# Electronic swing handle lock for server cabinets

**Who and why**
- Data centre operators want to know who opens each cabinet. They need a swing handle lock with a card reader that replaces a plain handle in the same door.

**What it does**
- Reads 125 kHz and 13.56 MHz cards held against it, and sends the number to the customer's controller over Wiegand lines.
- On the controller's signal, frees the handle within 1 s. Shows a light, and reports when it is locked.
- Locks when shut by hand, with or without power. A power cut never frees it.
- A key opens it without power.

**Must fit**
- Door cut-out 25 x 150 mm, sheet 1 to 2.5 mm, hinged left or right.
- Cabinet frame: upright edge 35 mm beside the spindle's axis, back face 18 mm behind the door's outer face, free room to 50 mm from the axis.
- Customer's small format interchangeable core (SFIC), 6 or 7 pins, up to 32 mm long, changed from the front.
- Supply 12 or 24 V DC, at most 150 mA at 12 V.

**Targets**
- At most 250 mm long, 46 mm wide, 32 mm out from the door; 750 g.
- Holds the door against a 1,000 N pull.
- Shut handle withstands a 130 N pull at its free end; turned handle, 60 N sideways against its stops.
- Shuts with at most 30 N, and draws in a door that stands 1.5 mm proud.
- Indoors, 0 to 50 °C.
- Replaced while the rack runs; fixings reachable only from inside the cabinet.

**Business**
- 10,000 a year. Middle price: cost matters, but so does a solid feel.
- We make locks and cabinet hardware. Moulds and dies must open in one straight line, without side slides. Assembly is by hand with simple fixtures.

---

Sizes are in mm from the spindle's axis on the door's outer face: x across, y up, z out.

## What the forces come to

- The frame overlaps the lock from 35 to 45 mm beside the spindle, so I put the 1,000 N pull at 40 mm. That is 40 N·m of tipping on spindle and mounting.
- 60 N at the handle's end, at most 143.5 mm from the axis, is up to 8.6 N·m on the turning stops.
- 130 N of prying at the free end becomes 130 x 142.5 / 118.9 = 156 N where the handle is latched.
- The program's load cases are a little higher: 1,110 N, 10 N·m and 150 N.

## Design decisions

**1. The reader sits above the handle.** Steel sheet blocks the radio field, so the reader must be in front of the door. Beside the handle, a 22 mm coil, a 30 mm pocket and the walls need about 56 mm, and 46 is allowed. Above it, the lock is 227 long and 41.3 wide.

**2. The key core rides in the lever.** In the reader head there is no hole in the door behind it, so a 32 mm core with its floor and drive would stand out more than 32 mm. In the lever it passes through the cut-out. The bore leaves it 32.1 mm of depth, and a pull-off 3.8 mm spacer fills the space behind a 6-pin core.

**3. Plastic outside, zinc inside.** A zinc housing would shield the reader. It would also add about 220 g (40 cm³ at 6.7 instead of 1.15 g/cm³), which breaks the 750 g limit. The housing is therefore flame-retardant PC-ABS and carries little load. A zinc chassis behind it holds spindle, latch, motor and control board. Its box is 24.6 x 149.5 for the 25 x 150 cut-out, and its 2 mm plate bears on the door outside it.

**4. A sprung catch holds the handle; a motor only withdraws it.** If the motor's 4 mm end cam held the handle itself, 156 N on its 0.43 slope at 5.1 mm radius would put 340 N·mm on a gearbox rated at 45. It would also need power to relock. So a steel arm on the lever's barrel goes behind a sliding PA6-GF30 catch, which bears on two ledges of the chassis. The overlap is 2.5 mm at the arm's middle and the stroke 4. Pressing the lever home drives the arm over a 32° ramp, and the catch snaps back without power.

**5. One whole motor turn per release.** The end cam pushes the catch back and lets it return, so no finished release leaves the catch open. At 60 rpm on 6 V, the motor makes about 50 rpm on 5 V and frees the lever after half a turn, in 0.6 s. A capacitor is to finish a turn that a power cut interrupts; the boards' components aren't drawn.

**6. The key bypasses the motor.** The core turns a tailpiece with the arm on its end. The arm is 11.2 wide and the catch's edge lies 6.7 from its axis, so after a quarter turn it clears by 1.1, and by about 0.2 at the closest point of the lever's swing; if it touches, it only pushes the sprung catch back.

**7. The lever lifts 35° before it turns.** Its hinge pin lies 3 mm above the spindle's axis, and its heel stops on the spindle's flange. A torsion spring of 1.4 mm wire lifts it. With 8 mm mean coil diameter and about 7 working turns, legs included, it gives 3.6 N·mm per degree. Lever and core need an estimated 104 N·mm at the stop and the spring should give 140; this is to be tested.

**8. A steel spindle takes the door's pull.** Its flange bears on the chassis in front, and a 15 mm bearing, 21.9 long behind its lead-in, resists tipping. At the circlip groove (14.3 outside, 6 inside) 40 N·m gives 144 MPa, modest for 42CrMo4.

**9. One door cam serves both hands.** It is hardened steel, 5 thick. At the axis, hole and notch leave 19.4 mm of width: 40,000 / (19.4 x 25 / 6) = 495 MPa, against about 1,000 at yield. A notch in its hub meets a chassis lug at both ends of the quarter turn. Turned over, the cam works the other way, so both faces have an 11° ramp that draws the door in.

**10. Two hardened clamps hold the lock from inside.** The cam's load lies outside the chassis plate, so the plate tips and one clamp leg takes about 600 N. Screws at 0.6 N·m preload each side with about 1,000 N.

**11. Two aerials, two sensors.** The reader board has a printed loop for 13.56 MHz. A wound 125 kHz coil, 26 x 22, stands 3.7 in front of the board, well inside the loop so that it doesn't smother it. Magnets on lever and catch face Hall sensors on the control board; "locked" is reported only with both home. Neither sensor sees a turned key, so a freed lever that is held down against its lift spring is still reported as locked; a third sensor, at the barrel arm, must be added.

**12. The cam's bolt stays on the cam.** A loose bolt could be dropped in the rack, which is live during a replacement, and cause a short circuit, burns or fire. So the bolt passes through a 6.4 hole in a 1.5 mm keeper plate, which is screwed to the cam's rear face, and a nylon washer 7.8 across on its thread can't follow it out. The washer lies in the cam's 8.1 square hole, where the spindle's square ends 0.8 short to make room. The keeper's M3 thread goes right through the cam, so the keeper fits either face. It lies 15 from the axis and leaves 25.2 mm of width: 25,000 / (25.2 x 25 / 6) = 238 MPa, less than at the axis.

## How the pieces are made

- **Housing, light bar, catch, drive cam, core spacer:** injection moulded. Volume pays for the moulds. Moulds and dies need no side slides, thanks to draft, drilled cross holes and, in the catch, a window behind the nose.
- **Lever, chassis, tailpiece, rear cover:** zinc die cast with cored holes. Lever bore and spindle bearing are finished by cutting, and the hinge is drilled.
- **Spindle:** metal injection moulded for its fork and square, then turned, reamed and tapped.
- **Door cam, keeper, barrel arm, clamps:** stamped, hardened and zinc plated; the cam's screw hole is drilled and tapped before hardening, and its ramps are ground.
- **Springs:** coiled. **Boards:** FR4, machine placed.
- **Bought:** gear motor, hinge pin, O-ring, washers, circlip, screws, magnets, coil, harness socket.

## Order of assembly

1. Lay the light bar in the housing and glue in the coil; screw in the reader board, which traps the bar's feet, and solder the coil's ends to it.
2. Screw the control board to the chassis, plug in the reader's lead, and screw the chassis into the housing from behind.
3. Slide the drive cam on the motor; lay both in the chassis and plug in the motor.
4. Fit magnet, tailpiece and spacer to the lever. Pin lever, lift spring and spindle together in a winding fixture; add the O-ring.
5. Pass the spindle through; add wave washer, shim and circlip.
6. Lay in the greased catch, then its spring, then screw on the barrel arm.
7. Snap the socket into the rear cover, plug in its leads and close it.
8. Test with a card; teach the sensors their home values.
9. Put the bolt through the keeper, press on its nylon washer and screw the keeper to the cam. For a door of the other hand, move the keeper to the cam's other face, away from the rack.
10. In the door: clamps, cam with its bolt, harness plug, core.

## Check against the brief

- **Size:** met; of 250 x 46 x 32 allowed, it takes 227 x 41.3 x 28.4 with the lever pressed home, about 29.5 deep when it is let go.
- **Mass:** about 665 g by estimate; to be weighed.
- **Cut-out, sheet, frame, both hands:** met; box 24.6 x 149.5 in 25 x 150, 7.5 of thread for the clamp screws in sheet of 1 to 2.5, cam face 18 behind the door, its reach of 45 between 35 and 50, and the cam turns over.
- **1,000 N pull, 130 N prying, 60 N sideways:** spindle and door cam hold the pull by calculation; the cam's M6 bolt, which the pull prises, and the whole lock are to be tested in a door.
- **Release in 1 s:** 0.6 s calculated; to be tested under load.
- **Shutting force:** under 10 N expected from the two springs and friction; to be tested.
- **Drawing in 1.5 mm:** met; almost 2 at the cam's leading corner, which meets the frame first.
- **Core and key:** room for both core lengths and the quarter turn is there; the prongs' fit is to be tried with the customer's cores.
- **Locks without power:** the spring does it with the drive cam at rest. A cut in mid-turn can leave the catch back, so this isn't shown until a capacitor is sized for a whole turn. The capacitor's reserve is to be tested.
- **Cards, Wiegand, light, locked signal, supply, 0 to 50 °C:** to be tested; until the third sensor is in, the locked signal is wrong while the lever is held down with the key turned.
- **Replacement from inside:** reach met, with one plug, one bolt, four screws; replacement while the rack runs not yet: the bolt stays on the cam (washer 7.8, hole 6.4) and the screws on their clamps (5.5 and 3.4), but cam and clamps can fall. The nylon washers' hold is to be tested.
- **Price:** not costed.

Trade-offs, of which the first and last stay open:

- The catch has no deadlock. Its 2.7 N spring holds 3.5 g, so a knock of about 78 g could move it. A shroud on the barrel narrows the way in for a wire but doesn't seal it. Before production, the catch needs a block against both, which isn't in the model yet.
- Friction doesn't hold the turned lever up; it falls when let go.
- The shut lever stands out by the latch's play: 0.8 mm under the catch and 0.25 above it, together about 1.3 mm at the lever's end.
- Cam and clamps come off in the hand during a replacement, each with its screws, and could still be dropped whole. The instructions therefore have the door opened at least 90° first, so that the lock's back is clear of the live rack. That doesn't prevent a fall: both need tethers, still to be designed.

design.py (build123d, millimetres) builds the pieces and their assembly, and ends with product, the parts list, where each made piece names the folder of its shop programs. Its other words: bodies: what moves as one, the first standing still; joins: how the copies of a body hold; joints: a tree, each at 0 in the pose drawn; after: joints that move first; holds_by: the pair that keeps a setting, or hand, or load; flexible: thin and springy; stops: copies that meet at the end of a range; followers: pushed along until they touch; springs: their two ends; cables: drawn only; order: each copy with the way it comes from, and how far; show: about six seconds of the product at work; stands: false if it is held, hung or bolted down; mounted: what a wall, door or bench holds; part_of: the larger machine; carries: the load of its use; yearly: how many are made in a year; spec: the ratings, loads, sizes and flows of such a product; turn: leaves its place by turning; tools: tool points with their payload. Part 1 of 2:

FILE: design.py
"""Electronic swing handle with card reader, for a server cabinet's door."""
from functools import cache
from math import asin, atan, cos, hypot, radians, sin, tan

from build123d import *


# Sizes are on the door: x across, y up from the spindle, z out from the door's face.
# Housing
WIDTH, DEPTH, HEAD_END, FOOT_END = 41, 28.4, 83.5, -136
WAIST, SLOPE = 22.4, (16.5, 28.5)  # height beside the lever, and where it climbs to the head
FACE_HALF, CROWN, SHOULDER = 17.3, 1.5, 8
END_HALF, CORNER, ARCH = 17.5, 7.5, 110
BEVEL, BEVEL_ANGLE, BEVEL_R = 6.8, 32, 80
WALL, POCKET_WALL, DRAFT = 2, 1.5, 1.5
POCKET_R, POCKET_END, POCKET_FLOOR = 15, -133, 11.5
LIGHT_W, LIGHT_H, LIGHT_TOP = 30.5, 4.4, 81.7
LIGHT_BACK, LIGHT_FOOT_X, LIGHT_FOOT_Y = 23, 11.5, 76.5
SYMBOL_Y, SYMBOL_ARCS, SYMBOL_SPAN = 50, (3.1, 5.3), 84
# Lever
LEVER_R, LEVER_END, LEVER_TOP, LEVER_CROWN_R = 13, -143.5, 25, 40
TAB_T, TAB_R = 3, 5
SKIRT, SKIRT_END, LEVER_WALL = 13.5, -130, 2.2
BOSS_R, BOSS_RUN, RECESS_R = 10.2, 3, 8.3
CORE_Y, LOBE_D, LOBE_PITCH, CORE_L = -102.5, 14.2, 10.8, 32  # SFIC bore, for a core up to 32 long
CORE_FACE, PLUG_Y = DEPTH - 0.9, CORE_Y - LOBE_PITCH / 2
LOBES = [(0, PLUG_Y), (0, PLUG_Y + LOBE_PITCH)]
BORE_FLOOR = CORE_FACE - CORE_L - 1.3
BARREL_R, BARREL_END, PLUG_HOLE = 9.5, -7.5, 8
SHROUD, SHROUD_END, SPACER_T = 2.9, 0.3, 3.8
PIN_Y, PIN_Z, PIN_D, PIN_L, CHEEK_R, CHEEK_END = 3, 17, 4, 24, 4.7, -20
PIN_SEAT = PIN_D - 0.03
LIFT, CLEAR = 35, 29  # the lever's stop, and the lift from which it turns over the pocket's rim
MAGNET_Y, MAGNET_Z = -62, 12.5
# Door cam and spindle
CAM_T, CAM_W, CAM_REACH, CAM_FACE, SQUARE = 5, 20, 45, -18, 8  # standard cam: reach 45, grip 18, 8 mm square
TURN, HORN_R, NOTCH_R, LUG_HALF, TIP_R = 90, 16, 11.5, 4, 4
RAMP_START, RAMP_W, RAMP_ANGLE, RAMP_WAY = 27.5, 10.5, 11, 225
KEEPER_X, KEEPER_W, KEEPER_T = -15, 15, 1.5  # the plate that keeps the bolt on the cam
CLIP_Z, CLIP_T, CLIP_SLOT, CLIP_D = CAM_FACE + 1.2, 1, 1.1, 14.3  # circlip DIN 471 15 x 1
SHIM_T, WAVE_H = 0.5, 1
BEARING_D, BEARING_FRONT, BEARING_REAR = 15, 9, CLIP_Z + CLIP_T + SHIM_T + WAVE_H
JOURNAL_D, SQUARE_END, THREAD_END = BEARING_D - 0.08, CAM_FACE - CAM_T + 0.8, -12
FLANGE_D, FLANGE_TOP, FORK_IN, FORK_OUT, EAR_R = 25, 12, 5.7, 8.1, 3.9
GROOVE_Z, GROOVE_W, GROOVE_D = 4, 2, 12.5  # for an O-ring 12 x 1.5
COIL_R, COIL_WIRE, COIL_TURNS, COIL_PITCH, LEGS, LEG_ANGLE = 4, 1.4, 6, 1.45, (30, 11.5), 1.5  # lift spring
# Chassis: it fills the standard 25 x 150 swing handle cut-out in sheet of 1 to 2.5
BOX_HALF, BOX_TOP, BOX_END, BOX_BACK, ROOM_HALF = 12.3, 16, -133.5, -16, 10.4
PLATE_T, RIM, DOOR_T = 2, 1.2, 1.5
CLAMPS, CLAMP_X, BOSS_D, BOSS_FLOOR = (-24.5, -86.4), 7, 5.6, -8.5
CLAMP_SCREWS, COVER_SCREWS = [(x, y) for y in CLAMPS for x in (-CLAMP_X, CLAMP_X)], [(0, CLAMPS[0]), (0, -130.3)]
BOX_HOLES = CLAMP_SCREWS + COVER_SCREWS
COVER_T, SOCKET_Y, SOCKET_W, SOCKET_H = 1.6, -39, 10, 7
CLAMP_T, CLAMP_W, CLAMP_HALF, CLAMP_R, CLAMP_Z = 2.5, 16, 13, 3.75, -21
CLAMP_LEG, CLAMP_HOLE = -CLAMP_Z - DOOR_T, 3.4
CASE_SCREWS = [(side * x, y, z) for x, y, z in ((10, 23, 12.6), (14.8, -122, 2)) for side in (-1, 1)]  # seats of the heads
SEAT_T = 1.4
# Catch and its drive
ARM_Z, ARM_T, ARM_R, HUB_R, ARM_SQUARE = -11.5, 2, 9.2, 5.6, 5
PRONGS, PRONG_D, PRONG_L = [(-3.75, 0), (3.75, 0)], 2.2, 12  # SFIC tailpiece
OVERLAP, STROKE, NOSE_W, NOSE_LAND, NOSE_ANGLE, NOSE_TOP = 2.5, 4, 3.2, 0.8, 32, -0.4
LATCH_GAP, TAIL_FLOAT, CATCH_PLAY = 0.8, 0.3, 0.25  # under the nose, along the tailpiece, before the catch
NOSE_Y, CATCH_END, CATCH_Z, LEDGE_Z = PLUG_Y - ARM_R + OVERLAP, -122.6, -13.9, -7.9
MOTOR_X, MOTOR_Y, MOTOR_Z = -3.85, -71, -6.5
DRIVE_Y, DRIVE_D, DRIVE_LOW, FOLLOWER_D = MOTOR_Y - 2.4, 11.6, 2.6, 3
FOLLOWER_Y = DRIVE_Y - DRIVE_LOW - FOLLOWER_D / 2
SPRING_X, SPRING_Y, SPRING_Z, SPRING_L, SPRING_D, SPRING_WIRE = -5.7, -131.5, -13.5, 11, 4.8, 0.45
FLAG_X, FLAG_Y, FLAG_TOP = 7, -48, 2.5  # the catch's magnet
# Boards
BOARD_T, CONTROL_Z, READER_Z = 1.6, 4, 18.4
CONTROL_HALF, CONTROL_ENDS, READER_HALF, READER_ENDS = 17.7, (-85, -19), 17, (29, 79.5)
READER_OUTLINE = [(side * x, y) for side in (1, -1) for x, y in ((READER_HALF, READER_ENDS[0]), (READER_HALF, 72), (13.8, READER_ENDS[1]))[::side]]
CONTROL_SCREWS = [(x, y) for x in (-14.6, 14.6) for y in (-30, -72)]
READER_SCREWS = [(0, 38.5), (0, 66.5)]
AERIAL_Y, AERIAL_Z, AERIAL_W, AERIAL_H, AERIAL_T = 52.5, 23.7, 26, 22, 1.5  # well inside the printed loop, which it would smother
HARNESS_PLUG, MOTOR_PLUG, LEAD_PLUG, READER_PLUG, COIL_PADS = (0, -32.5), (-4, -40), (0, -22.6), (0, 45), (9, 38.5)
CUT = Mode.SUBTRACT


def drafted(sketch, z0, z1, angle, mode=Mode.ADD, blend=0.0):
    """Extrudes a sketch from z0 to z1, narrowing by the draft angle; a blend rounds the far end."""
    for face in sketch.faces():
        with BuildPart() as feature:
            extrude(face.moved(Pos(0, 0, z0)), z1 - z0, dir=(0, 0, 1))
            if angle:
                draft(feature.faces().filter_by(Plane.XY, reverse=True), Plane((0, 0, z0), z_dir=(0, 0, z1 - z0)), angle)
            if blend:
                fillet(feature.edges().filter_by_position(Axis.Z, z1 - 0.01, z1 + 0.01), blend)
        add(feature.part, mode=mode)


def pad(x0, x1, y0, y1, z0, z1, angle=1.0, r=0.0, mode=Mode.ADD, blend=0.0):
    """A drafted rib or pocket, sized at z0."""
    with BuildSketch() as plan, Locations(((x0 + x1) / 2, (y0 + y1) / 2)):
        RectangleRounded(abs(x1 - x0), abs(y1 - y0), r) if r else Rectangle(abs(x1 - x0), abs(y1 - y0))
    drafted(plan.sketch, z0, z1, angle, mode, blend)


def post(spots, d, z0, z1, angle=0.0, mode=Mode.ADD):
    """Round bosses or holes, sized at z0."""
    with BuildSketch() as plan, Locations(*spots):
        Circle(d / 2)
    drafted(plan.sketch, z0, z1, angle, mode)


def oval(r, z0, z1, angle, mode=Mode.ADD, longer=0.0, blend=0.0):
    """An oval round the core's two lobes, lengthened downward where the lever swings."""
    with BuildSketch() as plan, Locations((0, CORE_Y - longer / 2)):
        SlotCenterToCenter(LOBE_PITCH + longer, 2 * r, rotation=90)
    drafted(plan.sketch, z0, z1, angle, mode, blend)


def tongue(r, end, corner):
    """The plan of lever, pocket and box: round about the spindle, square below."""
    with BuildSketch() as plan:
        with Locations((0, end / 2)):
            Rectangle(2 * r, -end)
        fillet(plan.vertices().group_by(Axis.Y)[0], corner)
        Circle(r)
    return plan.sketch


def outline(inset, wider=0.0):
    """The housing's plan: an arched head and four cut corners."""
    half, corner, top = WIDTH / 2 + wider, CORNER * (1 + wider / (WIDTH / 2 - END_HALF)), HEAD_END - END_HALF**2 / (2 * ARCH)
    side = [(END_HALF, top), (half, top - corner), (half, FOOT_END + corner), (END_HALF, FOOT_END)]
    with BuildSketch() as plan:
        with BuildLine():
            Polyline(*side, *[(-x, y) for x, y in side[::-1]])
            ThreePointArc((-END_HALF, top), (0, HEAD_END), side[0])
        make_face()
        if inset:
            offset(amount=-inset, kind=Kind.INTERSECTION)
    return plan.sketch


@cache
def housing_body(inset=0.0):
    """The housing as a solid; with an inset, the room inside it."""
    start, deep, lean = FOOT_END - 5, 31, tan(radians(DRAFT))
    side = [(FACE_HALF, WAIST - CROWN), (WIDTH / 2 - lean * (WAIST - SHOULDER), WAIST - SHOULDER), (WIDTH / 2 + lean * (deep - WAIST), WAIST - deep)]
    with BuildPart() as body:
        with BuildLine(Plane.YZ) as spine:
            FilletPolyline((start, WAIST), (SLOPE[0], WAIST), (SLOPE[1], DEPTH), (HEAD_END + 5, DEPTH), radius=(12, deep + 1))
        with BuildSketch(Plane.XZ.offset(-start)) as section:
            with BuildLine():
                Polyline(*side, *[(-x, z) for x, z in side[::-1]])
                ThreePointArc((-FACE_HALF, WAIST - CROWN), (0, WAIST), side[0])
            make_face()
            if inset:
                offset(amount=-inset, kind=Kind.INTERSECTION)
            fillet(section.vertices().filter_by_position(Axis.Y, 0, WAIST), 1 if inset else 1.5)
        sweep(path=spine.wire())
        drafted(outline(inset, wider=2), 0, DEPTH + 1, DRAFT, Mode.INTERSECT)
        for way, y, z in ((1, HEAD_END - BEVEL, DEPTH), (-1, FOOT_END + BEVEL, WAIST)):  # arched bevels at both ends
            with Locations(Pos(0, y, z) * Rot(-way * BEVEL_ANGLE, 0, 0) * Pos(0, 0, -BEVEL_R)):
                Cylinder(BEVEL_R - inset, 500, rotation=(90, 0, 90), mode=Mode.INTERSECT)
        if not inset:
            fillet(body.edges().filter_by(lambda e: e.bounding_box().max.Z > 1), 1.2)
    return body.part


def light_window(play):
    with BuildSketch() as plan:
        with Locations((0, LIGHT_TOP - ARCH)):
            Circle(ARCH + play)
            Circle(ARCH - LIGHT_H - play, mode=CUT)
        with Locations((0, LIGHT_TOP)):
            Rectangle(LIGHT_W + 2 * play, 20, mode=Mode.INTERSECT)
    return plan.sketch


def make_housing():
    with BuildSketch() as symbol, Locations((0, SYMBOL_Y)):  # radio waves, sunk into the head
        Circle(1.4)
        Circle(0.6, mode=CUT)
        for r in SYMBOL_ARCS:
            for way in (0, 180):
                SlotArc(Edge.make_circle(r, Plane.XY, way - SYMBOL_SPAN / 2, way + SYMBOL_SPAN / 2), 0.9)
    with BuildPart() as room:
        add(housing_body(WALL))
        drafted(tongue(POCKET_R + POCKET_WALL + 0.3, FOOT_END, 1), DEPTH, POCKET_FLOOR - WALL, 2, CUT)
        pad(-WIDTH, WIDTH, FOOT_END, 5, WAIST - SHOULDER + 1.5, DEPTH, -2, mode=CUT)
        for x, y, z in CASE_SCREWS:
            post([(x, y)], 4.6, z + SEAT_T, DEPTH, -0.7, CUT)
            if y < 0:
                pad(x, 1.4 * x, y - 1.5, y + 1.5, z + SEAT_T, DEPTH, -0.7, mode=CUT)
        post(READER_SCREWS, 4.6, READER_Z + BOARD_T, DEPTH, -0.7, CUT)
        for x in (-LIGHT_FOOT_X, LIGHT_FOOT_X):
            pad(x - 1, x + 1, LIGHT_FOOT_Y - 2.5, LIGHT_FOOT_Y + 1, DEPTH, LIGHT_BACK + 1, mode=CUT)
        for x in (0.75 - AERIAL_W / 2, AERIAL_W / 2 - 0.75):  # lands for the coil
            pad(x - 0.8, x + 0.8, AERIAL_Y - 7, AERIAL_Y + 7, DEPTH, AERIAL_Z + AERIAL_T, mode=CUT)
    with BuildPart() as housing:
        add(housing_body())
        add(room.part, mode=CUT)
        drafted(outline(RIM), 0, PLATE_T, DRAFT, CUT)  # rebate for the chassis
        drafted(tongue(POCKET_R + 0.3, POCKET_END, 2), DEPTH, POCKET_FLOOR, 2, CUT, blend=1)
        post([(0, 0)], FLANGE_D + 1, POCKET_FLOOR, POCKET_FLOOR - WALL, mode=CUT)
        oval(BARREL_R + 0.7, POCKET_FLOOR, POCKET_FLOOR - WALL, 0, CUT, longer=SHROUD + 0.6)
        oval(BARREL_R + 2.3, POCKET_FLOOR, POCKET_FLOOR - WALL, 47, CUT, longer=SHROUD + 0.6)  # leads the barrel in
        drafted(light_window(0.3), 0, DEPTH + 1, 0.5, CUT)
        drafted(symbol.sketch, DEPTH, DEPTH - 0.4, 10, CUT)
        for x, y, z in CASE_SCREWS:  # pilot holes
            post([(x, y)], 1.8, z + SEAT_T, z + (10.5 if y > 0 else 7.6), 0.5, CUT)
        post(READER_SCREWS, 1.8, READER_Z + BOARD_T, DEPTH - WALL, 0.5, CUT)
    return housing.part


def make_light_bar():
    with BuildPart() as bar:
        drafted(light_window(0), LIGHT_BACK, DEPTH + 1, 0.5)
        add(housing_body(), mode=Mode.INTERSECT)
        for x in (-LIGHT_FOOT_X, LIGHT_FOOT_X):  # feet, trapped between housing and reader board
            for z in (LIGHT_BACK + 1, READER_Z + BOARD_T):
                pad(x - 1.2, x + 1.2, LIGHT_FOOT_Y - 2, LIGHT_FOOT_Y + 2, LIGHT_BACK, z)
    return bar.part


def lever_body(lower=0.0, r=LEVER_R, end=LEVER_END, corner=TAB_R, angle=1.0):
    """The lever's plan under its crown, which is domed round the spindle."""
    with BuildPart() as body:
        with BuildSketch(Plane.XZ) as half:
            with Locations((0, LEVER_TOP - LEVER_CROWN_R)):
                Circle(LEVER_CROWN_R - lower)
            Rectangle(LEVER_R + 2, DEPTH, align=Align.MIN, mode=Mode.INTERSECT)
        revolve(revolution_arc=180)
        with BuildSketch(Plane.XZ):
            with Locations((0, LEVER_TOP - LEVER_CROWN_R)):
                Circle(LEVER_CROWN_R - lower)
            Rectangle(2 * LEVER_R + 4, DEPTH, align=(Align.CENTER, Align.MIN), mode=Mode.INTERSECT)
        extrude(amount=5 - end)
        drafted(tongue(r, end, corner), SKIRT, DEPTH, angle, Mode.INTERSECT)
    return body.part


def lug_recess():
    """Takes the core's retaining lug, behind the bore's waist."""
    with BuildPart() as recess:
        pad(-7.3, -3.8, CORE_Y - 2, CORE_Y + 3.6, ARM_Z, CORE_FACE - 9, 0.6, 0.8)
    return recess.part


def lifted(angle):
    """The door as the lever sees it, when it is lifted so far."""
    return Pos(0, PIN_Y, PIN_Z) * Rot(angle, 0, 0) * Pos(0, -PIN_Y, -PIN_Z)


def under_heel():
    """The heel, which stops the lift on the spindle's flange, its relief, and the skirt's way over the pocket's rim."""
    with BuildPart() as room:
        with Locations(lifted(CLEAR) * Pos(0, 0, WAIST - 0.3)):
            Box(2 * LEVER_R + 2, 30, 20, align=(Align.CENTER, Align.MAX, Align.MAX))
            Cylinder(POCKET_R - 0.6, 50, mode=CUT)
        for angle, z in ((LIFT, FLANGE_TOP), (LIFT - 6, PIN_Z - CHEEK_R + 0.1)):
            with Locations(lifted(angle) * Pos(0, 0, z)):
                Box(80, 80, 30, align=(Align.CENTER, Align.CENTER, Align.MAX))
    return room.part


@cache
def lever_casting():
    with BuildPart() as hollow:
        add(lever_body(LEVER_WALL, LEVER_R - LEVER_WALL, SKIRT_END + LEVER_WALL, 1.5, 2))
        fillet(hollow.edges().filter_by(lambda e: e.bounding_box().min.Z > SKIRT + 1), 0.8)
        for side in (-1, 1):  # cheeks for the hinge pin
            pad(side * FORK_OUT, side * 15, CHEEK_END, 15, LEVER_TOP, SKIRT, 1.5, 1, CUT)
    with BuildPart() as eyes:  # the cheeks go on round the pin
        with Locations((0, PIN_Y, PIN_Z)):
            Cylinder(CHEEK_R, WIDTH, rotation=(0, 90, 0))
        drafted(tongue(LEVER_R, CHEEK_END, 1), SKIRT, POCKET_FLOOR, 2, Mode.INTERSECT)
        pad(-FORK_OUT - 0.3, FORK_OUT + 0.3, -15, 15, SKIRT, POCKET_FLOOR, -1.5, mode=CUT)
    with BuildPart() as fork_room:
        with Locations(lifted(LIFT) * Pos(0, PIN_Y + EAR_R + 0.4, PIN_Z + 1)):
            Box(20, 6, 10, align=(Align.CENTER, Align.MAX, Align.MAX))
        pad(-FORK_OUT - 0.3, FORK_OUT + 0.3, 0, 15, SKIRT, LEVER_TOP, 1.5, mode=Mode.INTERSECT)
    with BuildPart() as under_tab:
        add(lever_body(TAB_T, LEVER_R + 1, LEVER_END - 1, 1))
        pad(-20, 20, SKIRT_END, 20, SKIRT, DEPTH, -2, mode=CUT)
    with BuildPart() as lever:
        add(lever_body())
        fillet(lever.edges().filter_by(lambda e: e.bounding_box().min.Z > SKIRT + 1), 2)
        for r, run, z in ((BOSS_R + 0.6, BOSS_RUN, LEVER_TOP - 2), (BOSS_R, 0, DEPTH)):  # the core's boss slopes out at both ends
            with BuildSketch(Plane.XY.offset(z)), Locations((0, CORE_Y)):
                SlotCenterToCenter(LOBE_PITCH + 2 * run, 2 * r, rotation=90)
        loft()
        fillet(lever.edges(Select.NEW), 1.2)
        fillet(lever.faces().sort_by(Axis.Z)[-1].edges(), 0.6)
        for room in (hollow, fork_room, under_tab):
            add(room.part, mode=CUT)
        add(eyes.part)
        add(under_heel(), mode=CUT)
        oval(BARREL_R, LEVER_TOP - 1.5, BARREL_END, 0.6, blend=3.2)  # its round end finds the well
        oval(BARREL_R, LEVER_TOP - 1.5, SHROUD_END, 0.6, longer=SHROUD, blend=0.8)
        post(LOBES[:1], 2 * HUB_R, BARREL_END, ARM_Z + TAIL_FLOAT, 1.5)
        pad(-5, 5, SKIRT_END, SKIRT_END + LEVER_WALL, SKIRT, POCKET_FLOOR + 0.03, 2)  # rests on the pocket's floor
        post([(0, MAGNET_Y)], 9.4, LEVER_TOP - 1.5, MAGNET_Z, 1)
        post([(0, MAGNET_Y)], 6.3, MAGNET_Z, MAGNET_Z + 3, 2, CUT)
        post([(0, MAGNET_Y)], 4.6, MAGNET_Z + 3, LEVER_TOP - LEVER_WALL, 2, CUT)
        oval(RECESS_R, DEPTH, CORE_FACE, 5, CUT)
        post(LOBES, LOBE_D - 0.6, CORE_FACE, BORE_FLOOR + 0.3, 0.6, CUT)  # cored with stock
        pad(-4.4, 4.4, CORE_Y - 3, CORE_Y + 3, CORE_FACE, BORE_FLOOR + 0.3, 0.6, mode=CUT)
        post(LOBES[:1], PLUG_HOLE - 0.6, BORE_FLOOR + 0.3, ARM_Z, 2, CUT)
        add(lug_recess(), mode=CUT)
    return lever.part


def make_lever():
    with BuildPart() as lever:
        add(lever_casting())
        post(LOBES, LOBE_D, DEPTH, BORE_FLOOR, mode=CUT)
        post(LOBES[:1], PLUG_HOLE, BORE_FLOOR, ARM_Z, mode=CUT)
        with Locations((0, PIN_Y, PIN_Z)):
            Cylinder(PIN_D / 2 + 0.05, WIDTH, rotation=(0, 90, 0), mode=CUT)
    return lever.part


def square(size, corner):
    with BuildSketch() as plan:
        RectangleRounded(size, size, corner)
    return plan.sketch


@cache
def spindle_casting():
    with BuildPart() as fork:
        with BuildSketch(Plane.YZ):
            with Locations((PIN_Y, PIN_Z)):
                Circle(EAR_R)
            Polygon((PIN_Y - 7.4, FLANGE_TOP), (PIN_Y + EAR_R + 0.1, FLANGE_TOP), (PIN_Y + EAR_R, PIN_Z), (PIN_Y - EAR_R * cos(radians(30)), PIN_Z + EAR_R * sin(radians(30))), align=None)
        extrude(amount=10, both=True)
        pad(FORK_IN - 0.1, FORK_OUT, -10, 10, FLANGE_TOP, DEPTH, 0.6, mode=Mode.INTERSECT)
        mirror(about=Plane.YZ)
    with BuildPart() as spindle:
        post([(0, 0)], FLANGE_D, BEARING_FRONT - 0.3, FLANGE_TOP, 0.5)
        post([(0, 0)], JOURNAL_D + 1, BEARING_FRONT - 0.3, CAM_FACE, 0.5)
        drafted(square(SQUARE, 1), CAM_FACE, SQUARE_END, 0.5)
        add(fork.part)
        post([(0, 0)], 8, FLANGE_TOP, THREAD_END, 0.8, CUT)
        post([(0, 0)], 4.7, SQUARE_END, THREAD_END, 0.6, CUT)
    return spindle.part

def make_spindle():  # steel, for the cam's pull and the hand's force on both stops; journal and pin are greased
    with BuildPart() as spindle:
        add(spindle_casting())
        with BuildSketch(Plane.XZ):
            r = JOURNAL_D / 2
            Polygon((r - 0.2, CAM_FACE), (15, CAM_FACE), (15, BEARING_FRONT), (r, BEARING_FRONT), (r, CAM_FACE + 0.2), align=None)
            for d, z, wide in ((GROOVE_D, GROOVE_Z, GROOVE_W), (CLIP_D, CLIP_Z, CLIP_SLOT)):
                with Locations((d / 2, z)):
                    Rectangle(3, wide, align=Align.MIN)
        revolve(mode=CUT)
        post([(0, 0)], 6, SQUARE_END, THREAD_END, mode=CUT)  # M6
        with Locations((0, PIN_Y, PIN_Z)):
            Cylinder(PIN_SEAT / 2, FLANGE_D, rotation=(0, 90, 0), mode=CUT)
    return spindle.part

def make_lift_spring():
    length = (COIL_TURNS + 0.5 - LEG_ANGLE / 180) * COIL_PITCH
    with BuildPart() as spring:
        Cylinder(COIL_R + COIL_WIRE / 2, length + COIL_WIRE, rotation=(0, 90, 0))
        Cylinder(COIL_R - COIL_WIRE / 2, length + COIL_WIRE, rotation=(0, 90, 0), mode=CUT)
        for side, leg in zip((1, -1), LEGS):
            with Locations(Rot(-side * LEG_ANGLE, 0, 0) * Pos(side * length / 2, -leg / 2, side * COIL_R)):
                Cylinder(COIL_WIRE / 2 - 0.005, leg, rotation=(90, 0, 0))
    return spring.part


def door_cam_plan():
    lean = asin(HORN_R / hypot(CAM_REACH, CAM_W / 2)) - atan(CAM_W / 2 / CAM_REACH)
    edge = [(-CAM_REACH, CAM_W / 2), (-HORN_R * sin(lean), HORN_R * cos(lean))]
    with BuildSketch() as plan:
        Polygon(*edge[::-1], *[(x, -y) for x, y in edge], align=None)
        fillet(plan.vertices().group_by(Axis.X)[0], TIP_R)
        Circle(HORN_R)
        with Locations((-LUG_HALF, LUG_HALF)):  # this notch ends the quarter turn on the chassis's lug
            Rectangle(30, 30, align=(Align.MIN, Align.MAX), mode=CUT)
        Circle(NOTCH_R)
        fillet(plan.vertices().filter_by(lambda v: min(abs(v.X + LUG_HALF), abs(v.Y - LUG_HALF)) < 0.01), 1.2)
        add(square(SQUARE + 0.1, 1), mode=CUT)
    return plan.sketch


def make_keeper():  # the bolt's nylon washer can't pass its hole, so cam and bolt come off as one
    with BuildPart() as keeper:
        with BuildSketch(), Locations((KEEPER_X / 2, 0)):
            SlotCenterToCenter(-KEEPER_X, KEEPER_W)
        extrude(amount=-KEEPER_T)
        post([(0, 0)], 6.4, 0, -KEEPER_T, mode=CUT)
        post([(KEEPER_X, 0)], 3.4, 0, -KEEPER_T, mode=CUT)
    return keeper.part


def make_door_cam():  # fitted once the handle is in the door; turned over, it serves the other hand, and the lever turns the other way
    with BuildPart() as cam:
        extrude(door_cam_plan(), -CAM_T)
        with BuildSketch(Plane.XZ.rotated((0, 0, RAMP_WAY))), Locations((RAMP_START, -CAM_T / 2)):  # a ramp on each face draws the door tight
            for side in (1, -1):
                Polygon((0, side * CAM_T / 2), (RAMP_W, side * CAM_T / 2), (RAMP_W, side * (CAM_T / 2 - RAMP_W * tan(radians(RAMP_ANGLE)))), align=None)
        extrude(amount=CAM_REACH, both=True, mode=CUT)
        post([(KEEPER_X, 0)], 3, 0, -CAM_T, mode=CUT)  # M3, for the keeper on either face
    return cam.part


@cache
def chassis_casting():
    lug, guide = (-HORN_R, -NOTCH_R - 0.3), CATCH_Z + CATCH_PLAY
    with BuildSketch() as gap:  # between the bearing and the upper bar
        with Locations((0, CLAMPS[0] + BOSS_D / 2)):
            Rectangle(2 * ROOM_HALF, 16, align=(Align.CENTER, Align.MIN))
        Circle(BOX_HALF - 0.25, mode=CUT)
        Rectangle(2 * LUG_HALF + 0.6, 0.4 - 2 * lug[0], mode=CUT)
        fillet(gap.vertices(), 1.2)
    with BuildPart() as chassis:
        drafted(outline(RIM + 0.15), 0, PLATE_T, DRAFT)
        drafted(tongue(BOX_HALF, BOX_END, 2), 0, BOX_BACK, 0.7)
        pad(-15, 15, lug[1] + 0.2, 15, BOX_BACK, BEARING_REAR - 0.6, 2, mode=CUT)
        post([(0, 0)], 19.1, BEARING_REAR - 0.6, BEARING_REAR, 2, CUT)  # its rim keeps the wave washer from being pulled flat
        pad(-LUG_HALF - 0.03, LUG_HALF + 0.03, *lug, BOX_BACK, CAM_FACE - CAM_T + 0.3, 1.2, 0.8)  # the door cam's stop
        post([(0, 0)], 22, PLATE_T, BEARING_FRONT, 1.5)
        pad(-BOX_HALF, BOX_HALF, BOX_TOP - 2, BOX_TOP, 0, -3, 2)  # locates in the cut-out's top end
        drafted(gap.sketch, BOX_BACK, 0, 1.4, CUT, blend=0.5)
        pad(-ROOM_HALF, ROOM_HALF, BOX_END + 1.9, CLAMPS[0] - BOSS_D / 2, BOX_BACK, 0, 1.4, 1, CUT, blend=0.5)
        pad(-BOSS_D / 2, BOSS_D / 2, BOX_END + 0.5, COVER_SCREWS[1][1] + BOSS_D / 2, BOX_BACK, 0, -0.8, 1)
        for side in (-1, 1):
            pad(side * (CLAMP_X - BOSS_D / 2), side * 11.7, CLAMPS[1] - BOSS_D / 2, CLAMPS[1] + BOSS_D / 2, BOX_BACK, 0, -0.8, 1)
            pad(side * 7.4, side * 11, BOX_END + 1, PLUG_Y - 5, 0, LEDGE_Z)  # ledges that bear the catch
        pad(-11, -2, BOX_END + 1, SPRING_Y + 2.4, 0, SPRING_Z + SPRING_D / 2 + 0.2)  # the spring's bed and its side
        pad(-11, SPRING_X - SPRING_D / 2, BOX_END + 1, SPRING_Y + 2.2, 0, BOX_BACK + 0.3)
        pad(-11, 11, CLAMPS[1] - 0.8, CLAMPS[1] + 1.4, 0, guide)  # shields the drive from the well
        pad(MOTOR_X + 6.1, MOTOR_X + 8.2, CLAMPS[1], MOTOR_Y + 9, 0, guide)  # beside the motor
        pad(3.5, 11, MOTOR_Y + 6.5, MOTOR_Y + 8.5, 0, guide)  # holds the catch's tail down
        pad(MOTOR_X - 1.5, MOTOR_X + 1.5, MOTOR_Y - 1, MOTOR_Y + 25, 0, MOTOR_Z + 5)  # the motor's cradle
        pad(-11, MOTOR_X + 4, MOTOR_Y + 24.05, MOTOR_Y + 26, 0, MOTOR_Z + 2.7)
        for x0, x1 in ((-11, MOTOR_X - 2.2), (MOTOR_X + 2.2, 3)):
            pad(x0, x1, MOTOR_Y - 2, MOTOR_Y - 0.05, 0, MOTOR_Z - 4)
        oval(BARREL_R + 0.65, BOX_BACK, PLATE_T, 1.5, CUT, longer=SHROUD + 0.2)  # the well
        pad(-9.4, 9.4, -44.5, -28.4, 0, PLATE_T, 3, 1, CUT)  # windows for the plugs and the catch's magnet
        pad(FLAG_X - 3.2, FLAG_X + 3, FLAG_Y - STROKE - 4, -43, -0.5, PLATE_T, 1, mode=CUT)
        pad(-2.4, 2.4, lug[0] + 1.4, -11.1, PLATE_T, BOX_BACK + 3, 1.5, 1, CUT)  # cores the stop's root
        post(BOX_HOLES, 3.7, PLATE_T, BOSS_FLOOR, 1.8, CUT)
        post(BOX_HOLES, 2.3, BOX_BACK, BOSS_FLOOR, 1.5, CUT)
        post(CONTROL_SCREWS, 5.5, PLATE_T, CONTROL_Z, 3)
        post(CONTROL_SCREWS, 1.8, CONTROL_Z, 0, 2, CUT)
        for x, y, z in CASE_SCREWS:
            post([(x, y)], 6.8, z + SEAT_T, 1, -2)
            post([(x, y)], 4.7, z, 0, -2, CUT)
            post([(x, y)], 2.5, z, z + SEAT_T, mode=CUT)
        post([(0, 0)], BEARING_D - 0.7, BEARING_FRONT, 0, 2, CUT)  # cored with stock
        post([(0, 0)], BEARING_D + 1, BEARING_FRONT, BEARING_FRONT - 2.6, 20, CUT)  # leads the O-ring in
        post([(0, 0)], BEARING_D - 0.7, BEARING_REAR, 0, 1.5, CUT)
    return chassis.part


def make_chassis():
    with BuildPart() as chassis:
        add(chassis_casting())
        post([(0, 0)], BEARING_D, BEARING_FRONT, BEARING_REAR, mode=CUT)
        post(BOX_HOLES, 3, BOX_BACK, BOSS_FLOOR, mode=CUT)  # M3
        post(CONTROL_SCREWS, 2.5, CONTROL_Z, 0, mode=CUT)  # M2.5
    return chassis.part


def make_rear_cover():  # stiff, as it guides the catch and takes the plug's push
    with BuildPart() as cover:
        pad(0.2 - BOX_HALF, BOX_HALF - 0.2, BOX_END + 0.2, CLAMPS[0] + 7, BOX_BACK, BOX_BACK - COVER_T, 2, 2, blend=0.7)
        post([(0, PLUG_Y)], 12.5, BOX_BACK, BOX_BACK - COVER_T - 1.3, 5)  # a blister over the arm screw
        post([(0, PLUG_Y)], 9, BOX_BACK, BOX_BACK - 1.3, 5, CUT)
        post(BOX_HOLES, 3.4, BOX_BACK, BOX_BACK - COVER_T, mode=CUT)
        pad(-SOCKET_W / 2 - 0.1, SOCKET_W / 2 + 0.1, SOCKET_Y - SOCKET_H / 2 - 0.1, SOCKET_Y + SOCKET_H / 2 + 0.1, BOX_BACK, BOX_BACK - COVER_T, -2, mode=CUT)
        pad(MOTOR_X - 0.6, MOTOR_X + 0.6, MOTOR_Y, MOTOR_Y + 23, BOX_BACK, MOTOR_Z - 5)  # holds the motor down
    return cover.part


def make_clamp():  # its legs bear on the back of the door; it springs back from 1.3 N m on the screws, which take 0.6
    with BuildPart() as clamp:
        with BuildSketch(Plane.XZ):
            with BuildLine():
                x, z = CLAMP_HALF + CLAMP_T / 2, -CLAMP_T / 2
                FilletPolyline((-x, CLAMP_LEG), (-x, z), (x, z), (x, CLAMP_LEG), radius=CLAMP_R + CLAMP_T / 2)
            trace(line_width=CLAMP_T)
        extrude(amount=CLAMP_W / 2, both=True)
        fillet(clamp.edges().filter_by(Axis.X).group_by(Axis.Z)[-1], 1)
        post([(-CLAMP_X, 0), (0, 0), (CLAMP_X, 0)], CLAMP_HOLE, 0, -CLAMP_T, mode=CUT)  # the middle one is the die's pilot
    return clamp.part


def tailpiece_casting():
    with BuildPart() as tail:
        post([(0, 0)], LOBE_D - 1, BORE_FLOOR, BORE_FLOOR + 1.2, 2)
        post(PRONGS, PRONG_D, BORE_FLOOR + 1.2, BORE_FLOOR + 1.2 + PRONG_L, 0.8)
        fillet(tail.faces().filter_by(Plane.XY).sort_by(Axis.Z)[1].inner_wires().edges(), 0.4)
        post([(0, 0)], PLUG_HOLE - 0.2, BORE_FLOOR, ARM_Z, 0.8)
        drafted(square(ARM_SQUARE, 1), ARM_Z, ARM_Z - ARM_T + 0.2, 1)
        post([(0, 0)], 2.3, ARM_Z - ARM_T, BORE_FLOOR + 1.2, 1.5, CUT)
    return tail.part


def make_tailpiece():
    with BuildPart() as tail:
        add(tailpiece_casting())
        post([(0, 0)], 3, ARM_Z - ARM_T, BORE_FLOOR + 1.2, mode=CUT)  # M3
    return tail.part


def make_core_spacer():  # fills the bore behind a 6-pin core, and is pulled off the prongs for a 7-pin one
    with BuildPart() as spacer:
        post([(0, 0)], LOBE_D - 1.2, 0, SPACER_T, 2)
        post(PRONGS, PRONG_D - 0.15, 0, SPACER_T, 1, CUT)
        post(PRONGS, PRONG_D + 1, 0, 0.7, 42, CUT)
    return spacer.part


def barrel_arm_plan():  # two ends alike, as the core goes on the prongs either way round
    with BuildSketch() as plan:
        Rectangle(2 * HUB_R, 3 * ARM_R)
        Circle(ARM_R, mode=Mode.INTERSECT)
        fillet(plan.vertices(), 1.5)
        add(square(ARM_SQUARE + 0.1, 1), mode=CUT)
    return plan.sketch


def make_barrel_arm():
    with BuildPart() as arm:
        extrude(barrel_arm_plan(), ARM_T)
    return arm.part


def catch_pockets():
    """The window that the barrel arm goes in through, which forms the nose's underside; the spring's pocket, and one that saves plastic."""
    back, under = BOX_BACK + 0.1, ARM_Z + LATCH_GAP
    with BuildPart() as pockets:
        pad(-6.8, 6.8, PLUG_Y - ARM_R - 1.3, PLUG_Y + ARM_R + 1.3, back, under, 2)
        for x0, x1 in ((SPRING_X - 2.65, SPRING_X + 2.65), (-1.2, 2.5 - SPRING_X)):
            pad(x0, x1, CATCH_END - 2, SPRING_Y + SPRING_L + 0.05, back, under)
    return pockets.part


def make_catch():  # light, so that its spring holds it against a knock of 70 g; ramp, guides and follower are greased
    half, back, land = ROOM_HALF - 0.25, BOX_BACK + 0.1, ARM_Z + LATCH_GAP + NOSE_LAND
    with BuildPart() as foot:
        pad(0.2 - half, half - 0.2, CATCH_END + 0.05, NOSE_Y + 0.05, CATCH_Z, LEDGE_Z - CATCH_PLAY, 0.8, 0.5)
        pad(-NOSE_W / 2, NOSE_W / 2, CATCH_END + 0.5, NOSE_Y - 0.5, CATCH_Z, NOSE_TOP)
        with Locations(Pos(0, NOSE_Y, land) * Rot(NOSE_ANGLE, 0, 0)):  # the ramp that lets the lever slam shut
            Box(30, 10, 30, align=(Align.CENTER, Align.MIN, Align.CENTER), mode=CUT)
    with BuildPart() as catch:
        with BuildSketch() as plan:
            Polygon((-half, CATCH_END), (half, CATCH_END), (half, FLAG_Y + 3.2), (FLAG_X - 3, FLAG_Y + 3.2), (FLAG_X - 3, MOTOR_Y - 1), (-half, MOTOR_Y - 1), align=None)
            with Locations(*[(1.5 * x, y - BOSS_D / 2 - 0.05) for x, y in CLAMP_SCREWS[2:]]):  # passes between the lower clamp's bosses, and stops on them
                Rectangle(CLAMP_X + BOSS_D + 0.8, BOSS_D + STROKE + 0.8, align=(Align.CENTER, Align.MIN), mode=CUT)
            fillet(plan.vertices(), 0.6)
        drafted(plan.sketch, CATCH_Z, back, 2)
        add(foot.part)
        add(catch_pockets(), mode=CUT)
        post([(MOTOR_X, FOLLOWER_Y)], FOLLOWER_D + 0.06, CATCH_Z, MOTOR_Z - 3.7, 1)
        post([(MOTOR_X, FOLLOWER_Y)], FOLLOWER_D + 0.06, CATCH_Z, back, 2)
        post([(FLAG_X, FLAG_Y)], 5.3, CATCH_Z, FLAG_TOP, 0.6)  # carries a magnet up to the control board
        post([(FLAG_X, FLAG_Y)], 2.8, back, FLAG_TOP - 2, 1, CUT)
        post([(FLAG_X, FLAG_Y)], 3.1, FLAG_TOP, FLAG_TOP - 2, mode=CUT)
    return catch.part


def make_catch_spring():  # goes in after the catch, in plain sight
    with BuildPart() as spring:
        post([(0, 0)], SPRING_D, 0, SPRING_L)
        post([(0, 0)], SPRING_D - 2 * SPRING_WIRE, 0, SPRING_L, mode=CUT)
    return spring.part


def make_drive_cam():  # an end cam; each release is one whole turn, so that the catch never stays back
    high, rim, shaft = DRIVE_LOW + STROKE, DRIVE_D / 2 - 1.4, 10 - (MOTOR_Y - DRIVE_Y)
    with BuildPart() as cam:
        with BuildSketch(Plane.YZ):
            Polygon((-7, 0), (7, 0), (7, high), (rim + 0.5, high), (-rim, DRIVE_LOW), (-7, DRIVE_LOW), align=None)
        extrude(amount=7, both=True)
        post([(0, 0)], DRIVE_D, 0, high, 0.7, Mode.INTERSECT)
        post([(0, 0)], 2 * rim, high, 1.5, 0.7, CUT)
        post([(0, 0)], 5.6, 1.5, shaft + 0.9, 0.7)
        with BuildSketch():  # the D bore slides on; the catch spring holds its floor against the shaft's end
            Circle(3.1 / 2)
            with Locations((0, 1.05)):
                Rectangle(3, 1, align=(Align.CENTER, Align.MIN), mode=CUT)
        extrude(amount=shaft, mode=CUT)
    return cam.part


def make_control_board():
    with BuildPart() as board:
        pad(-CONTROL_HALF, CONTROL_HALF, *CONTROL_ENDS, 0, BOARD_T, 0)
        post(CONTROL_SCREWS, 2.7, 0, BOARD_T, mode=CUT)
    return board.part


def make_reader_board():
    with BuildPart() as board:
        with BuildSketch():
            Polygon(*READER_OUTLINE, align=None)
        extrude(amount=BOARD_T)
        post(READER_SCREWS, 2.4, 0, BOARD_T, mode=CUT)
    return board.part


def ring(outer, inner, height):
    with BuildPart() as part:
        post([(0, 0)], outer, 0, height)
        post([(0, 0)], inner, 0, height, mode=CUT)
    return part.part


def screw(d, length, head, high, key=0.0):
    """With a cross recess, or a socket for a hexagon key."""
    with BuildPart() as part:
        post([(0, 0)], head, 0, high)
        fillet(part.edges().group_by(Axis.Z)[-1], high / 2)
        post([(0, 0)], d, 0, -length)
        with BuildSketch(Plane.XY.offset(high)):
            if key:
                RegularPolygon(key / 2, 6, major_radius=False)
            else:
                Rectangle(0.6 * head, 0.2 * d)
                Rectangle(0.2 * d, 0.6 * head)
        extrude(amount=-high / 2, mode=CUT)
    return part.part


def magnet(d, height):
    with BuildPart() as part:
        post([(0, 0)], d, 0, height)
    return part.part


def make_cam_screw():  # DIN 6921 M6 x 12
    with BuildPart() as bolt:
        with BuildSketch():
            RegularPolygon(5, 6, major_radius=False)
        extrude(amount=6.6)
        post([(0, 0)], 14.2, 0, 1.1)
        post([(0, 0)], 14.2, 1.1, 2, 66)
        post([(0, 0)], 6, 0, -12)
    return bolt.part


def make_hinge_pin():
    with BuildPart() as pin:
        Cylinder(PIN_D / 2, PIN_L, rotation=(0, 90, 0))
        chamfer(pin.edges().filter_by(GeomType.CIRCLE), 0.3)
    return pin.part


def make_circlip():
    with BuildPart() as clip:
        with BuildSketch():
            with Locations((0, 0.45)):
                Circle(CLIP_D / 2 + 1.75)
            with Locations((0, -8)):
                Rectangle(10, 7)
            Circle(CLIP_D / 2 + 3.6, mode=Mode.INTERSECT)
            Circle(CLIP_D / 2, mode=CUT)
            Rectangle(3.3, 15, align=(Align.CENTER, Align.MAX), mode=CUT)
        extrude(amount=CLIP_T)
        post([(-3.35, -8.4), (3.35, -8.4)], 1.7, 0, CLIP_T, mode=CUT)
    return clip.part


def make_wave_washer():
    def wave(r):
        return Edge.make_spline([(r * cos(radians(a)), r * sin(radians(a)), 0.375 * (1 + cos(radians(3 * a)))) for a in range(0, 360, 10)], periodic=True)

    with BuildPart() as washer:
        extrude(Face.make_surface_from_curves(wave(15.3 / 2), wave(18.6 / 2)), 0.25, dir=(0, 0, 1))
    return washer.part


def make_o_ring():
    with BuildPart() as seal:
        with BuildSketch(Plane.XZ), Locations(((BEARING_D + GROOVE_D) / 4, 0)):
            Circle(0.75)
        revolve()
    return seal.part


def make_aerial_coil():
    with BuildPart() as coil:
        pad(-AERIAL_W / 2, AERIAL_W / 2, -AERIAL_H / 2, AERIAL_H / 2, 0, AERIAL_T, 0, 4)
        pad(1.5 - AERIAL_W / 2, AERIAL_W / 2 - 1.5, 1.5 - AERIAL_H / 2, AERIAL_H / 2 - 1.5, 0, AERIAL_T, 0, 2.5, CUT)
    return coil.part


def make_motor():  # N20 gear motor, its front on z = 0
    with BuildPart() as motor:
        pad(-6, 6, -5, 5, 0, -1.5, 0)
        pad(-6, 6, -5, 5, -8, -9, 0)
        post([(4.9, -3.9), (-4.9, 3.9)], 2, -0.5, -8.5)
        post([(-1.8, -1.8)], 5.8, -8.2, -5)
        post([(0, 0)], 4, 0, 0.8)
        post([(0, 0)], 3.06, 2, -2, mode=CUT)
        post([(-4.5, 0), (4.5, 0)], 1.6, 2, -2, mode=CUT)
        with BuildSketch(Plane.XY.offset(-9)):
            Circle(6)
            Rectangle(13, 10, mode=Mode.INTERSECT)
        extrude(amount=-15)
        post([(0, 0)], 5, -24, -25)
        for x in (-4, 4):
            pad(x - 0.2, x + 0.2, -0.9, 0.9, -24, -27, 0)  # terminals
    return motor.part


def make_motor_shaft():
    with BuildPart() as shaft:
        post([(0, 0)], 3, -4.5, 10)
        pad(-2, 2, 1, 2, 1, 10, 0, mode=CUT)
        with BuildSketch(Plane.XY.offset(-4.5)):
            Circle(3.3)
            with PolarLocations(3.5, 22):
                Rectangle(0.9, 0.5)
        extrude(amount=2.8)
    return shaft.part


def make_socket():  # snaps into the rear cover from inside, its flange on z = 0
    x, y = SOCKET_W / 2, SOCKET_H / 2
    with BuildPart() as socket:
        pad(-x, x, -y, y, -7, 10, 0)
        pad(-x - 2, x + 2, -y, y, 0, -1.5, 0)
        pad(-x - 0.6, x + 0.6, -2, 2, COVER_T + 0.1, COVER_T + 4, 9)  # barbs
        pad(1 - x, x - 1, 0.8 - y, y - 0.8, 10, 3, 0, mode=CUT)
    return socket.part


DOOR = Pos(0, 0, -LEVER_END) * Rot(90, 0, 0)


def at(x, y, z, rx=0):
    """A place on the door; rx = 180 faces into the cabinet, 90 downward."""
    return DOOR * Pos(x, y, z) * Rot(rx, 0, 0)


def point(x, y, z):
    return [round(v, 3) for v in at(x, y, z).position]

if __name__ == "__main__":
    clamp, retainer = make_clamp(), ring(5.5, 2.92, 0.5)
    tapping, m3x8, m3x16, m25 = screw(2.2, 6.5, 4.2, 1.8), screw(3, 8, 5.6, 2.4), screw(3, 16, 5.6, 2.4), screw(2.5, 5, 5, 2.1)

    assembly = Compound(children=[
        DOOR * make_housing(),  # Housing-1
        DOOR * make_light_bar(),  # Light bar-1
        DOOR * make_lever(),  # Lever-1
        DOOR * make_chassis(),  # Chassis-1
        DOOR * make_spindle(),  # Spindle-1
        DOOR * make_catch(),  # Catch-1
        DOOR * make_rear_cover(),  # Rear cover-1
        at(0, PIN_Y, PIN_Z) * make_hinge_pin(),  # Hinge pin-1
        at(0, PIN_Y, PIN_Z) * make_lift_spring(),  # Lift spring-1
        at(0, 0, GROOVE_Z + GROOVE_W / 2) * make_o_ring(),  # O-ring-1
        at(0, 0, BEARING_REAR - WAVE_H) * make_wave_washer(),  # Wave washer-1
        at(0, 0, CLIP_Z + CLIP_T) * ring(21, BEARING_D, SHIM_T),  # Shim ring-1
        at(0, 0, CLIP_Z) * Rot(0, 0, 180) * make_circlip(),  # Circlip-1
        at(0, 0, CAM_FACE) * make_door_cam(),  # Door cam-1
        at(0, 0, CAM_FACE - CAM_T) * make_keeper(),  # Keeper-1
        at(0, 0, CAM_FACE - CAM_T - KEEPER_T, 180) * make_cam_screw(),  # Cam screw-1
        at(0, 0, CAM_FACE - CAM_T + 0.1) * ring(7.8, 5.92, 0.5),  # Bolt retainer-1
        at(KEEPER_X, 0, CAM_FACE - CAM_T - KEEPER_T, 180) * screw(3, 6, 5.6, 2.4),  # Keeper screw-1
        at(0, PLUG_Y, 0) * make_tailpiece(),  # Tailpiece-1
        at(0, PLUG_Y, BORE_FLOOR + 1.2) * make_core_spacer(),  # Core spacer-1
        at(0, PLUG_Y, ARM_Z - ARM_T) * make_barrel_arm(),  # Barrel arm-1
        at(0, PLUG_Y, ARM_Z - ARM_T, 180) * ring(7, 3.2, 0.5),  # Arm washer-1
        at(0, PLUG_Y, ARM_Z - ARM_T - 0.5, 180) * ring(6.2, 3.1, 0.8),  # Arm lock washer-1
        at(0, PLUG_Y, ARM_Z - ARM_T - 1.3, 180) * screw(3, 8, 5.7, 1.65, 2),  # Arm screw-1
        at(0, MAGNET_Y, MAGNET_Z) * magnet(6, 3),  # Magnet-1
        at(FLAG_X, FLAG_Y, FLAG_TOP - 2) * magnet(3, 2),  # Catch magnet-1
        at(SPRING_X, SPRING_Y + SPRING_L, SPRING_Z, 90) * make_catch_spring(),  # Catch spring-1
        at(MOTOR_X, MOTOR_Y, MOTOR_Z, 90) * make_motor(),  # Gear motor-1
        at(MOTOR_X, MOTOR_Y, MOTOR_Z, 90) * make_motor_shaft(),  # Motor shaft-1
        at(MOTOR_X, DRIVE_Y, MOTOR_Z, 90) * make_drive_cam(),  # Drive cam-1
        at(0, 0, CONTROL_Z) * make_control_board(),  # Control board-1
        at(0, 0, READER_Z) * make_reader_board(),  # Reader board-1
        at(0, AERIAL_Y, AERIAL_Z) * make_aerial_coil(),  # Aerial coil-1
        at(0, SOCKET_Y, BOX_BACK, 180) * make_socket(),  # Harness socket-1
        *[at(0, y, CLAMP_Z) * clamp for y in CLAMPS],  # Clamp
        *[at(x, y, CLAMP_Z - CLAMP_T, 180) * m3x16 for x, y in CLAMP_SCREWS],  # Clamp screw
        *[at(x, y, CLAMP_Z + 0.2) * retainer for x, y in CLAMP_SCREWS],  # Screw retainer
        *[at(x, y, BOX_BACK - COVER_T, 180) * m3x8 for x, y in COVER_SCREWS],  # Cover screw
        *[at(x, y, z, 180) * tapping for x, y, z in CASE_SCREWS],  # Housing screw
        *[at(x, y, READER_Z, 180) * tapping for x, y in READER_SCREWS],  # Reader screw
        *[at(x, y, CONTROL_Z + BOARD_T) * m25 for x, y in CONTROL_SCREWS],  # Board screw
    ])


def made(name, material, finish, **more):
    return {name: {"folder": name.lower().replace(" ", "_"), "material": material, "finish": finish, **more}}


def tapped(d, pitch, spots, z0, z1):
    return [{"male": False, "d": d, "pitch": pitch, "from": [x, y, z0], "to": [x, y, z1]} for x, y in spots]


def copies(name, count):
    return [f"{name}-{k + 1}" for k in range(count)]


def put(way, travel, *names):
    return {"put": list(names), "from": way, "travel": travel}


def clamp_steps(n):
    """A clamp with its two screws made captive."""
    screws, retainers = (copies(name, 4)[2 * n - 2:2 * n] for name in ("Clamp screw", "Screw retainer"))
    return [{"put": [f"Clamp-{n}"]}, put(REAR, 20, *screws), put(FRONT, 20, *retainers)]


def cable(d, finish, *route):
    """A lead through places on the door, each with the way that it runs there."""
    return {"d": d, "finish": finish, "through": [["frame", point(*place), way] for place, way in route]}


FRONT, REAR, UP, DOWN = [0, -1, 0], [0, 1, 0], [0, 0, 1], [0, 0, -1]
MOTOR = "micro metal gear motor N20, 6 V, 60 rpm"
PULL = 1110  # static strength, N
SPRING_TIPS = [point(side * (COIL_TURNS + 0.5) * COIL_PITCH / 2, PIN_Y - leg * cos(radians(LEG_ANGLE)), PIN_Z + side * (COIL_R + leg * sin(radians(LEG_ANGLE)))) for side, leg in zip((1, -1), LEGS)]
product = {
    "name": "Electronic swing handle with card reader",
    "yearly": 10000,
    "part_of": "server cabinet door",
    "stands": False,
    "mounted": ["Chassis-1"],  # the two clamps draw it against the door, which isn't drawn
    "pieces": {
        **made("Housing", "PC-ABS V0", "#2e3133 plastic"),
        **made("Light bar", "PC", "#3cc42a plastic"),
        **made("Lever", "zinc", "#35383a paint"),
        **made("Chassis", "zinc", "black paint", threads=tapped(3, 0.5, BOX_HOLES, BOX_BACK, BOSS_FLOOR) + tapped(2.5, 0.45, CONTROL_SCREWS, CONTROL_Z, 0)),
        **made("Spindle", "alloy steel 42CrMo4", "zinc steel", threads=tapped(6, 1, [(0, 0)], SQUARE_END, THREAD_END)),
        **made("Catch", "PA6-GF30", "black plastic"),
        **made("Tailpiece", "zinc", "black paint"),
        **made("Core spacer", "TPU", "black plastic"),
        **made("Rear cover", "zinc", "black paint"),
        **made("Drive cam", "PA6", "white plastic"),
        **made("Door cam", "steel C45", "zinc steel", threads=tapped(3, 0.5, [(KEEPER_X, 0)], -CAM_T, 0)),
        **made("Keeper", "steel C45", "zinc steel"),
        **made("Barrel arm", "steel C45", "zinc steel"),
        **made("Clamp", "steel C45", "zinc steel"),
        **made("Lift spring", "stainless spring steel 301", "stainless steel", flexible=True),
        **made("Catch spring", "stainless steel 304", "stainless steel"),
        **made("Control board", "FR4", "green"),
        **made("Reader board", "FR4", "green"),
        "Hinge pin": {"bought": "hardened dowel pin 4 m6 x 24, steel, ISO 8734", "material": "hardened steel, 60 HRC", "finish": "ground steel", "grams": 2.4},
        "O-ring": {"bought": "ORING 12x1.5", "material": "rubber NBR"},
        "Wave washer": {"bought": "wave spring washer for bearing 626, 18.6 x 15.3 x 0.25, 25 N", "material": "spring steel", "finish": "bright steel", "grams": 0.2, "flexible": True},
        "Shim ring": {"bought": "shim ring 15 x 21 x 0.5, steel, DIN 988", "material": "steel", "finish": "bright steel", "grams": 0.7},
        "Circlip": {"bought": "shaft circlip DIN 471 15 x 1, groove 14.3 x 1.1", "material": "spring steel", "finish": "blackened spring steel", "grams": 0.7},
        # The cam screw, the keeper screw and the clamp screws have a locking patch
        "Cam screw": {"bought": "hex flange bolt M6 x 12, class 8.8, zinc plated, DIN 6921", "material": "steel, class 8.8", "finish": "zinc steel", "grams": 7.5,
                      "threads": [{"male": True, "d": 6, "pitch": 1, "from": [0, 0, -2], "to": [0, 0, -12]}]},
        "Arm washer": {"bought": "ISO7089 M3"},
        "Arm lock washer": {"bought": "spring lock washer M3, DIN 127 B, 3.1 x 6.2 x 0.8", "material": "zinc steel", "finish": "zinc steel", "grams": 0.1},
        "Arm screw": {"bought": "ISO7380 M3x8"},
        "Clamp screw": {"bought": "ISO7045 M3x16"},
        "Screw retainer": {"bought": "nylon retaining washer for captive screws M3, 5.5 x 0.5", "material": "pa6", "finish": "white plastic", "grams": 0.01},
        "Bolt retainer": {"bought": "nylon retaining washer for captive screws M6, punched to 7.8 x 0.5", "material": "pa6", "finish": "white plastic", "grams": 0.01},
        "Keeper screw": {"bought": "ISO7045 M3x6"},
        "Cover screw": {"bought": "ISO7045 M3x8"},
        "Housing screw": {"bought": "TAPPING 2.2x6.5"},
        "Reader screw": {"bought": "TAPPING 2.2x6.5"},
        "Board screw": {"bought": "ISO7045 M2.5x5"},
        "Magnet": {"bought": "MAGNET 6x3"},
        "Catch magnet": {"bought": "MAGNET 3x2"},
        "Gear motor": {"bought": MOTOR, "material": "steel", "finish": "zinc steel", "grams": 8.5},
        "Motor shaft": {"bought": MOTOR, "material": "steel", "finish": "steel", "grams": 1.5},
        "Aerial coil": {"bought": "self-bonded RFID air coil 125 kHz, 26 x 22 x 1.5, 740 uH", "material": "copper", "finish": "copper", "grams": 2},
        "Harness socket": {"bought": "snap-in panel socket with leads, 6-way, 3 mm pitch, latching, 10 x 7", "material": "pa6", "finish": "black plastic", "grams": 2},
    },
    "bodies": {
        "frame": ["Chassis-1"],
        "spindle": ["Spindle-1", "Hinge pin-1", "Lift spring-1", "O-ring-1", "Circlip-1", "Door cam-1", "Cam screw-1", "Bolt retainer-1", "Keeper-1", "Keeper screw-1"],
        "lever": ["Lever-1", "Magnet-1"],
        "plug": ["Tailpiece-1", "Core spacer-1", "Barrel arm-1", "Arm washer-1", "Arm lock washer-1", "Arm screw-1"],
        "rotor": ["Motor shaft-1", "Drive cam-1"],
        "catch": ["Catch-1", "Catch magnet-1"],
    },
    "joins": [["Hinge pin-1", "Spindle-1", "press"], ["Magnet-1", "Lever-1", "glue"], ["Catch magnet-1", "Catch-1", "glue"], ["Aerial coil-1", "Housing-1", "glue"],
              ["Core spacer-1", "Tailpiece-1", "press"], ["Harness socket-1", "Rear cover-1", "snap"], ["Circlip-1", "Spindle-1", "snap"], ["Bolt retainer-1", "Cam screw-1", "press"],
              *[[retainer, held, "press"] for retainer, held in zip(copies("Screw retainer", 4), copies("Clamp screw", 4))]],
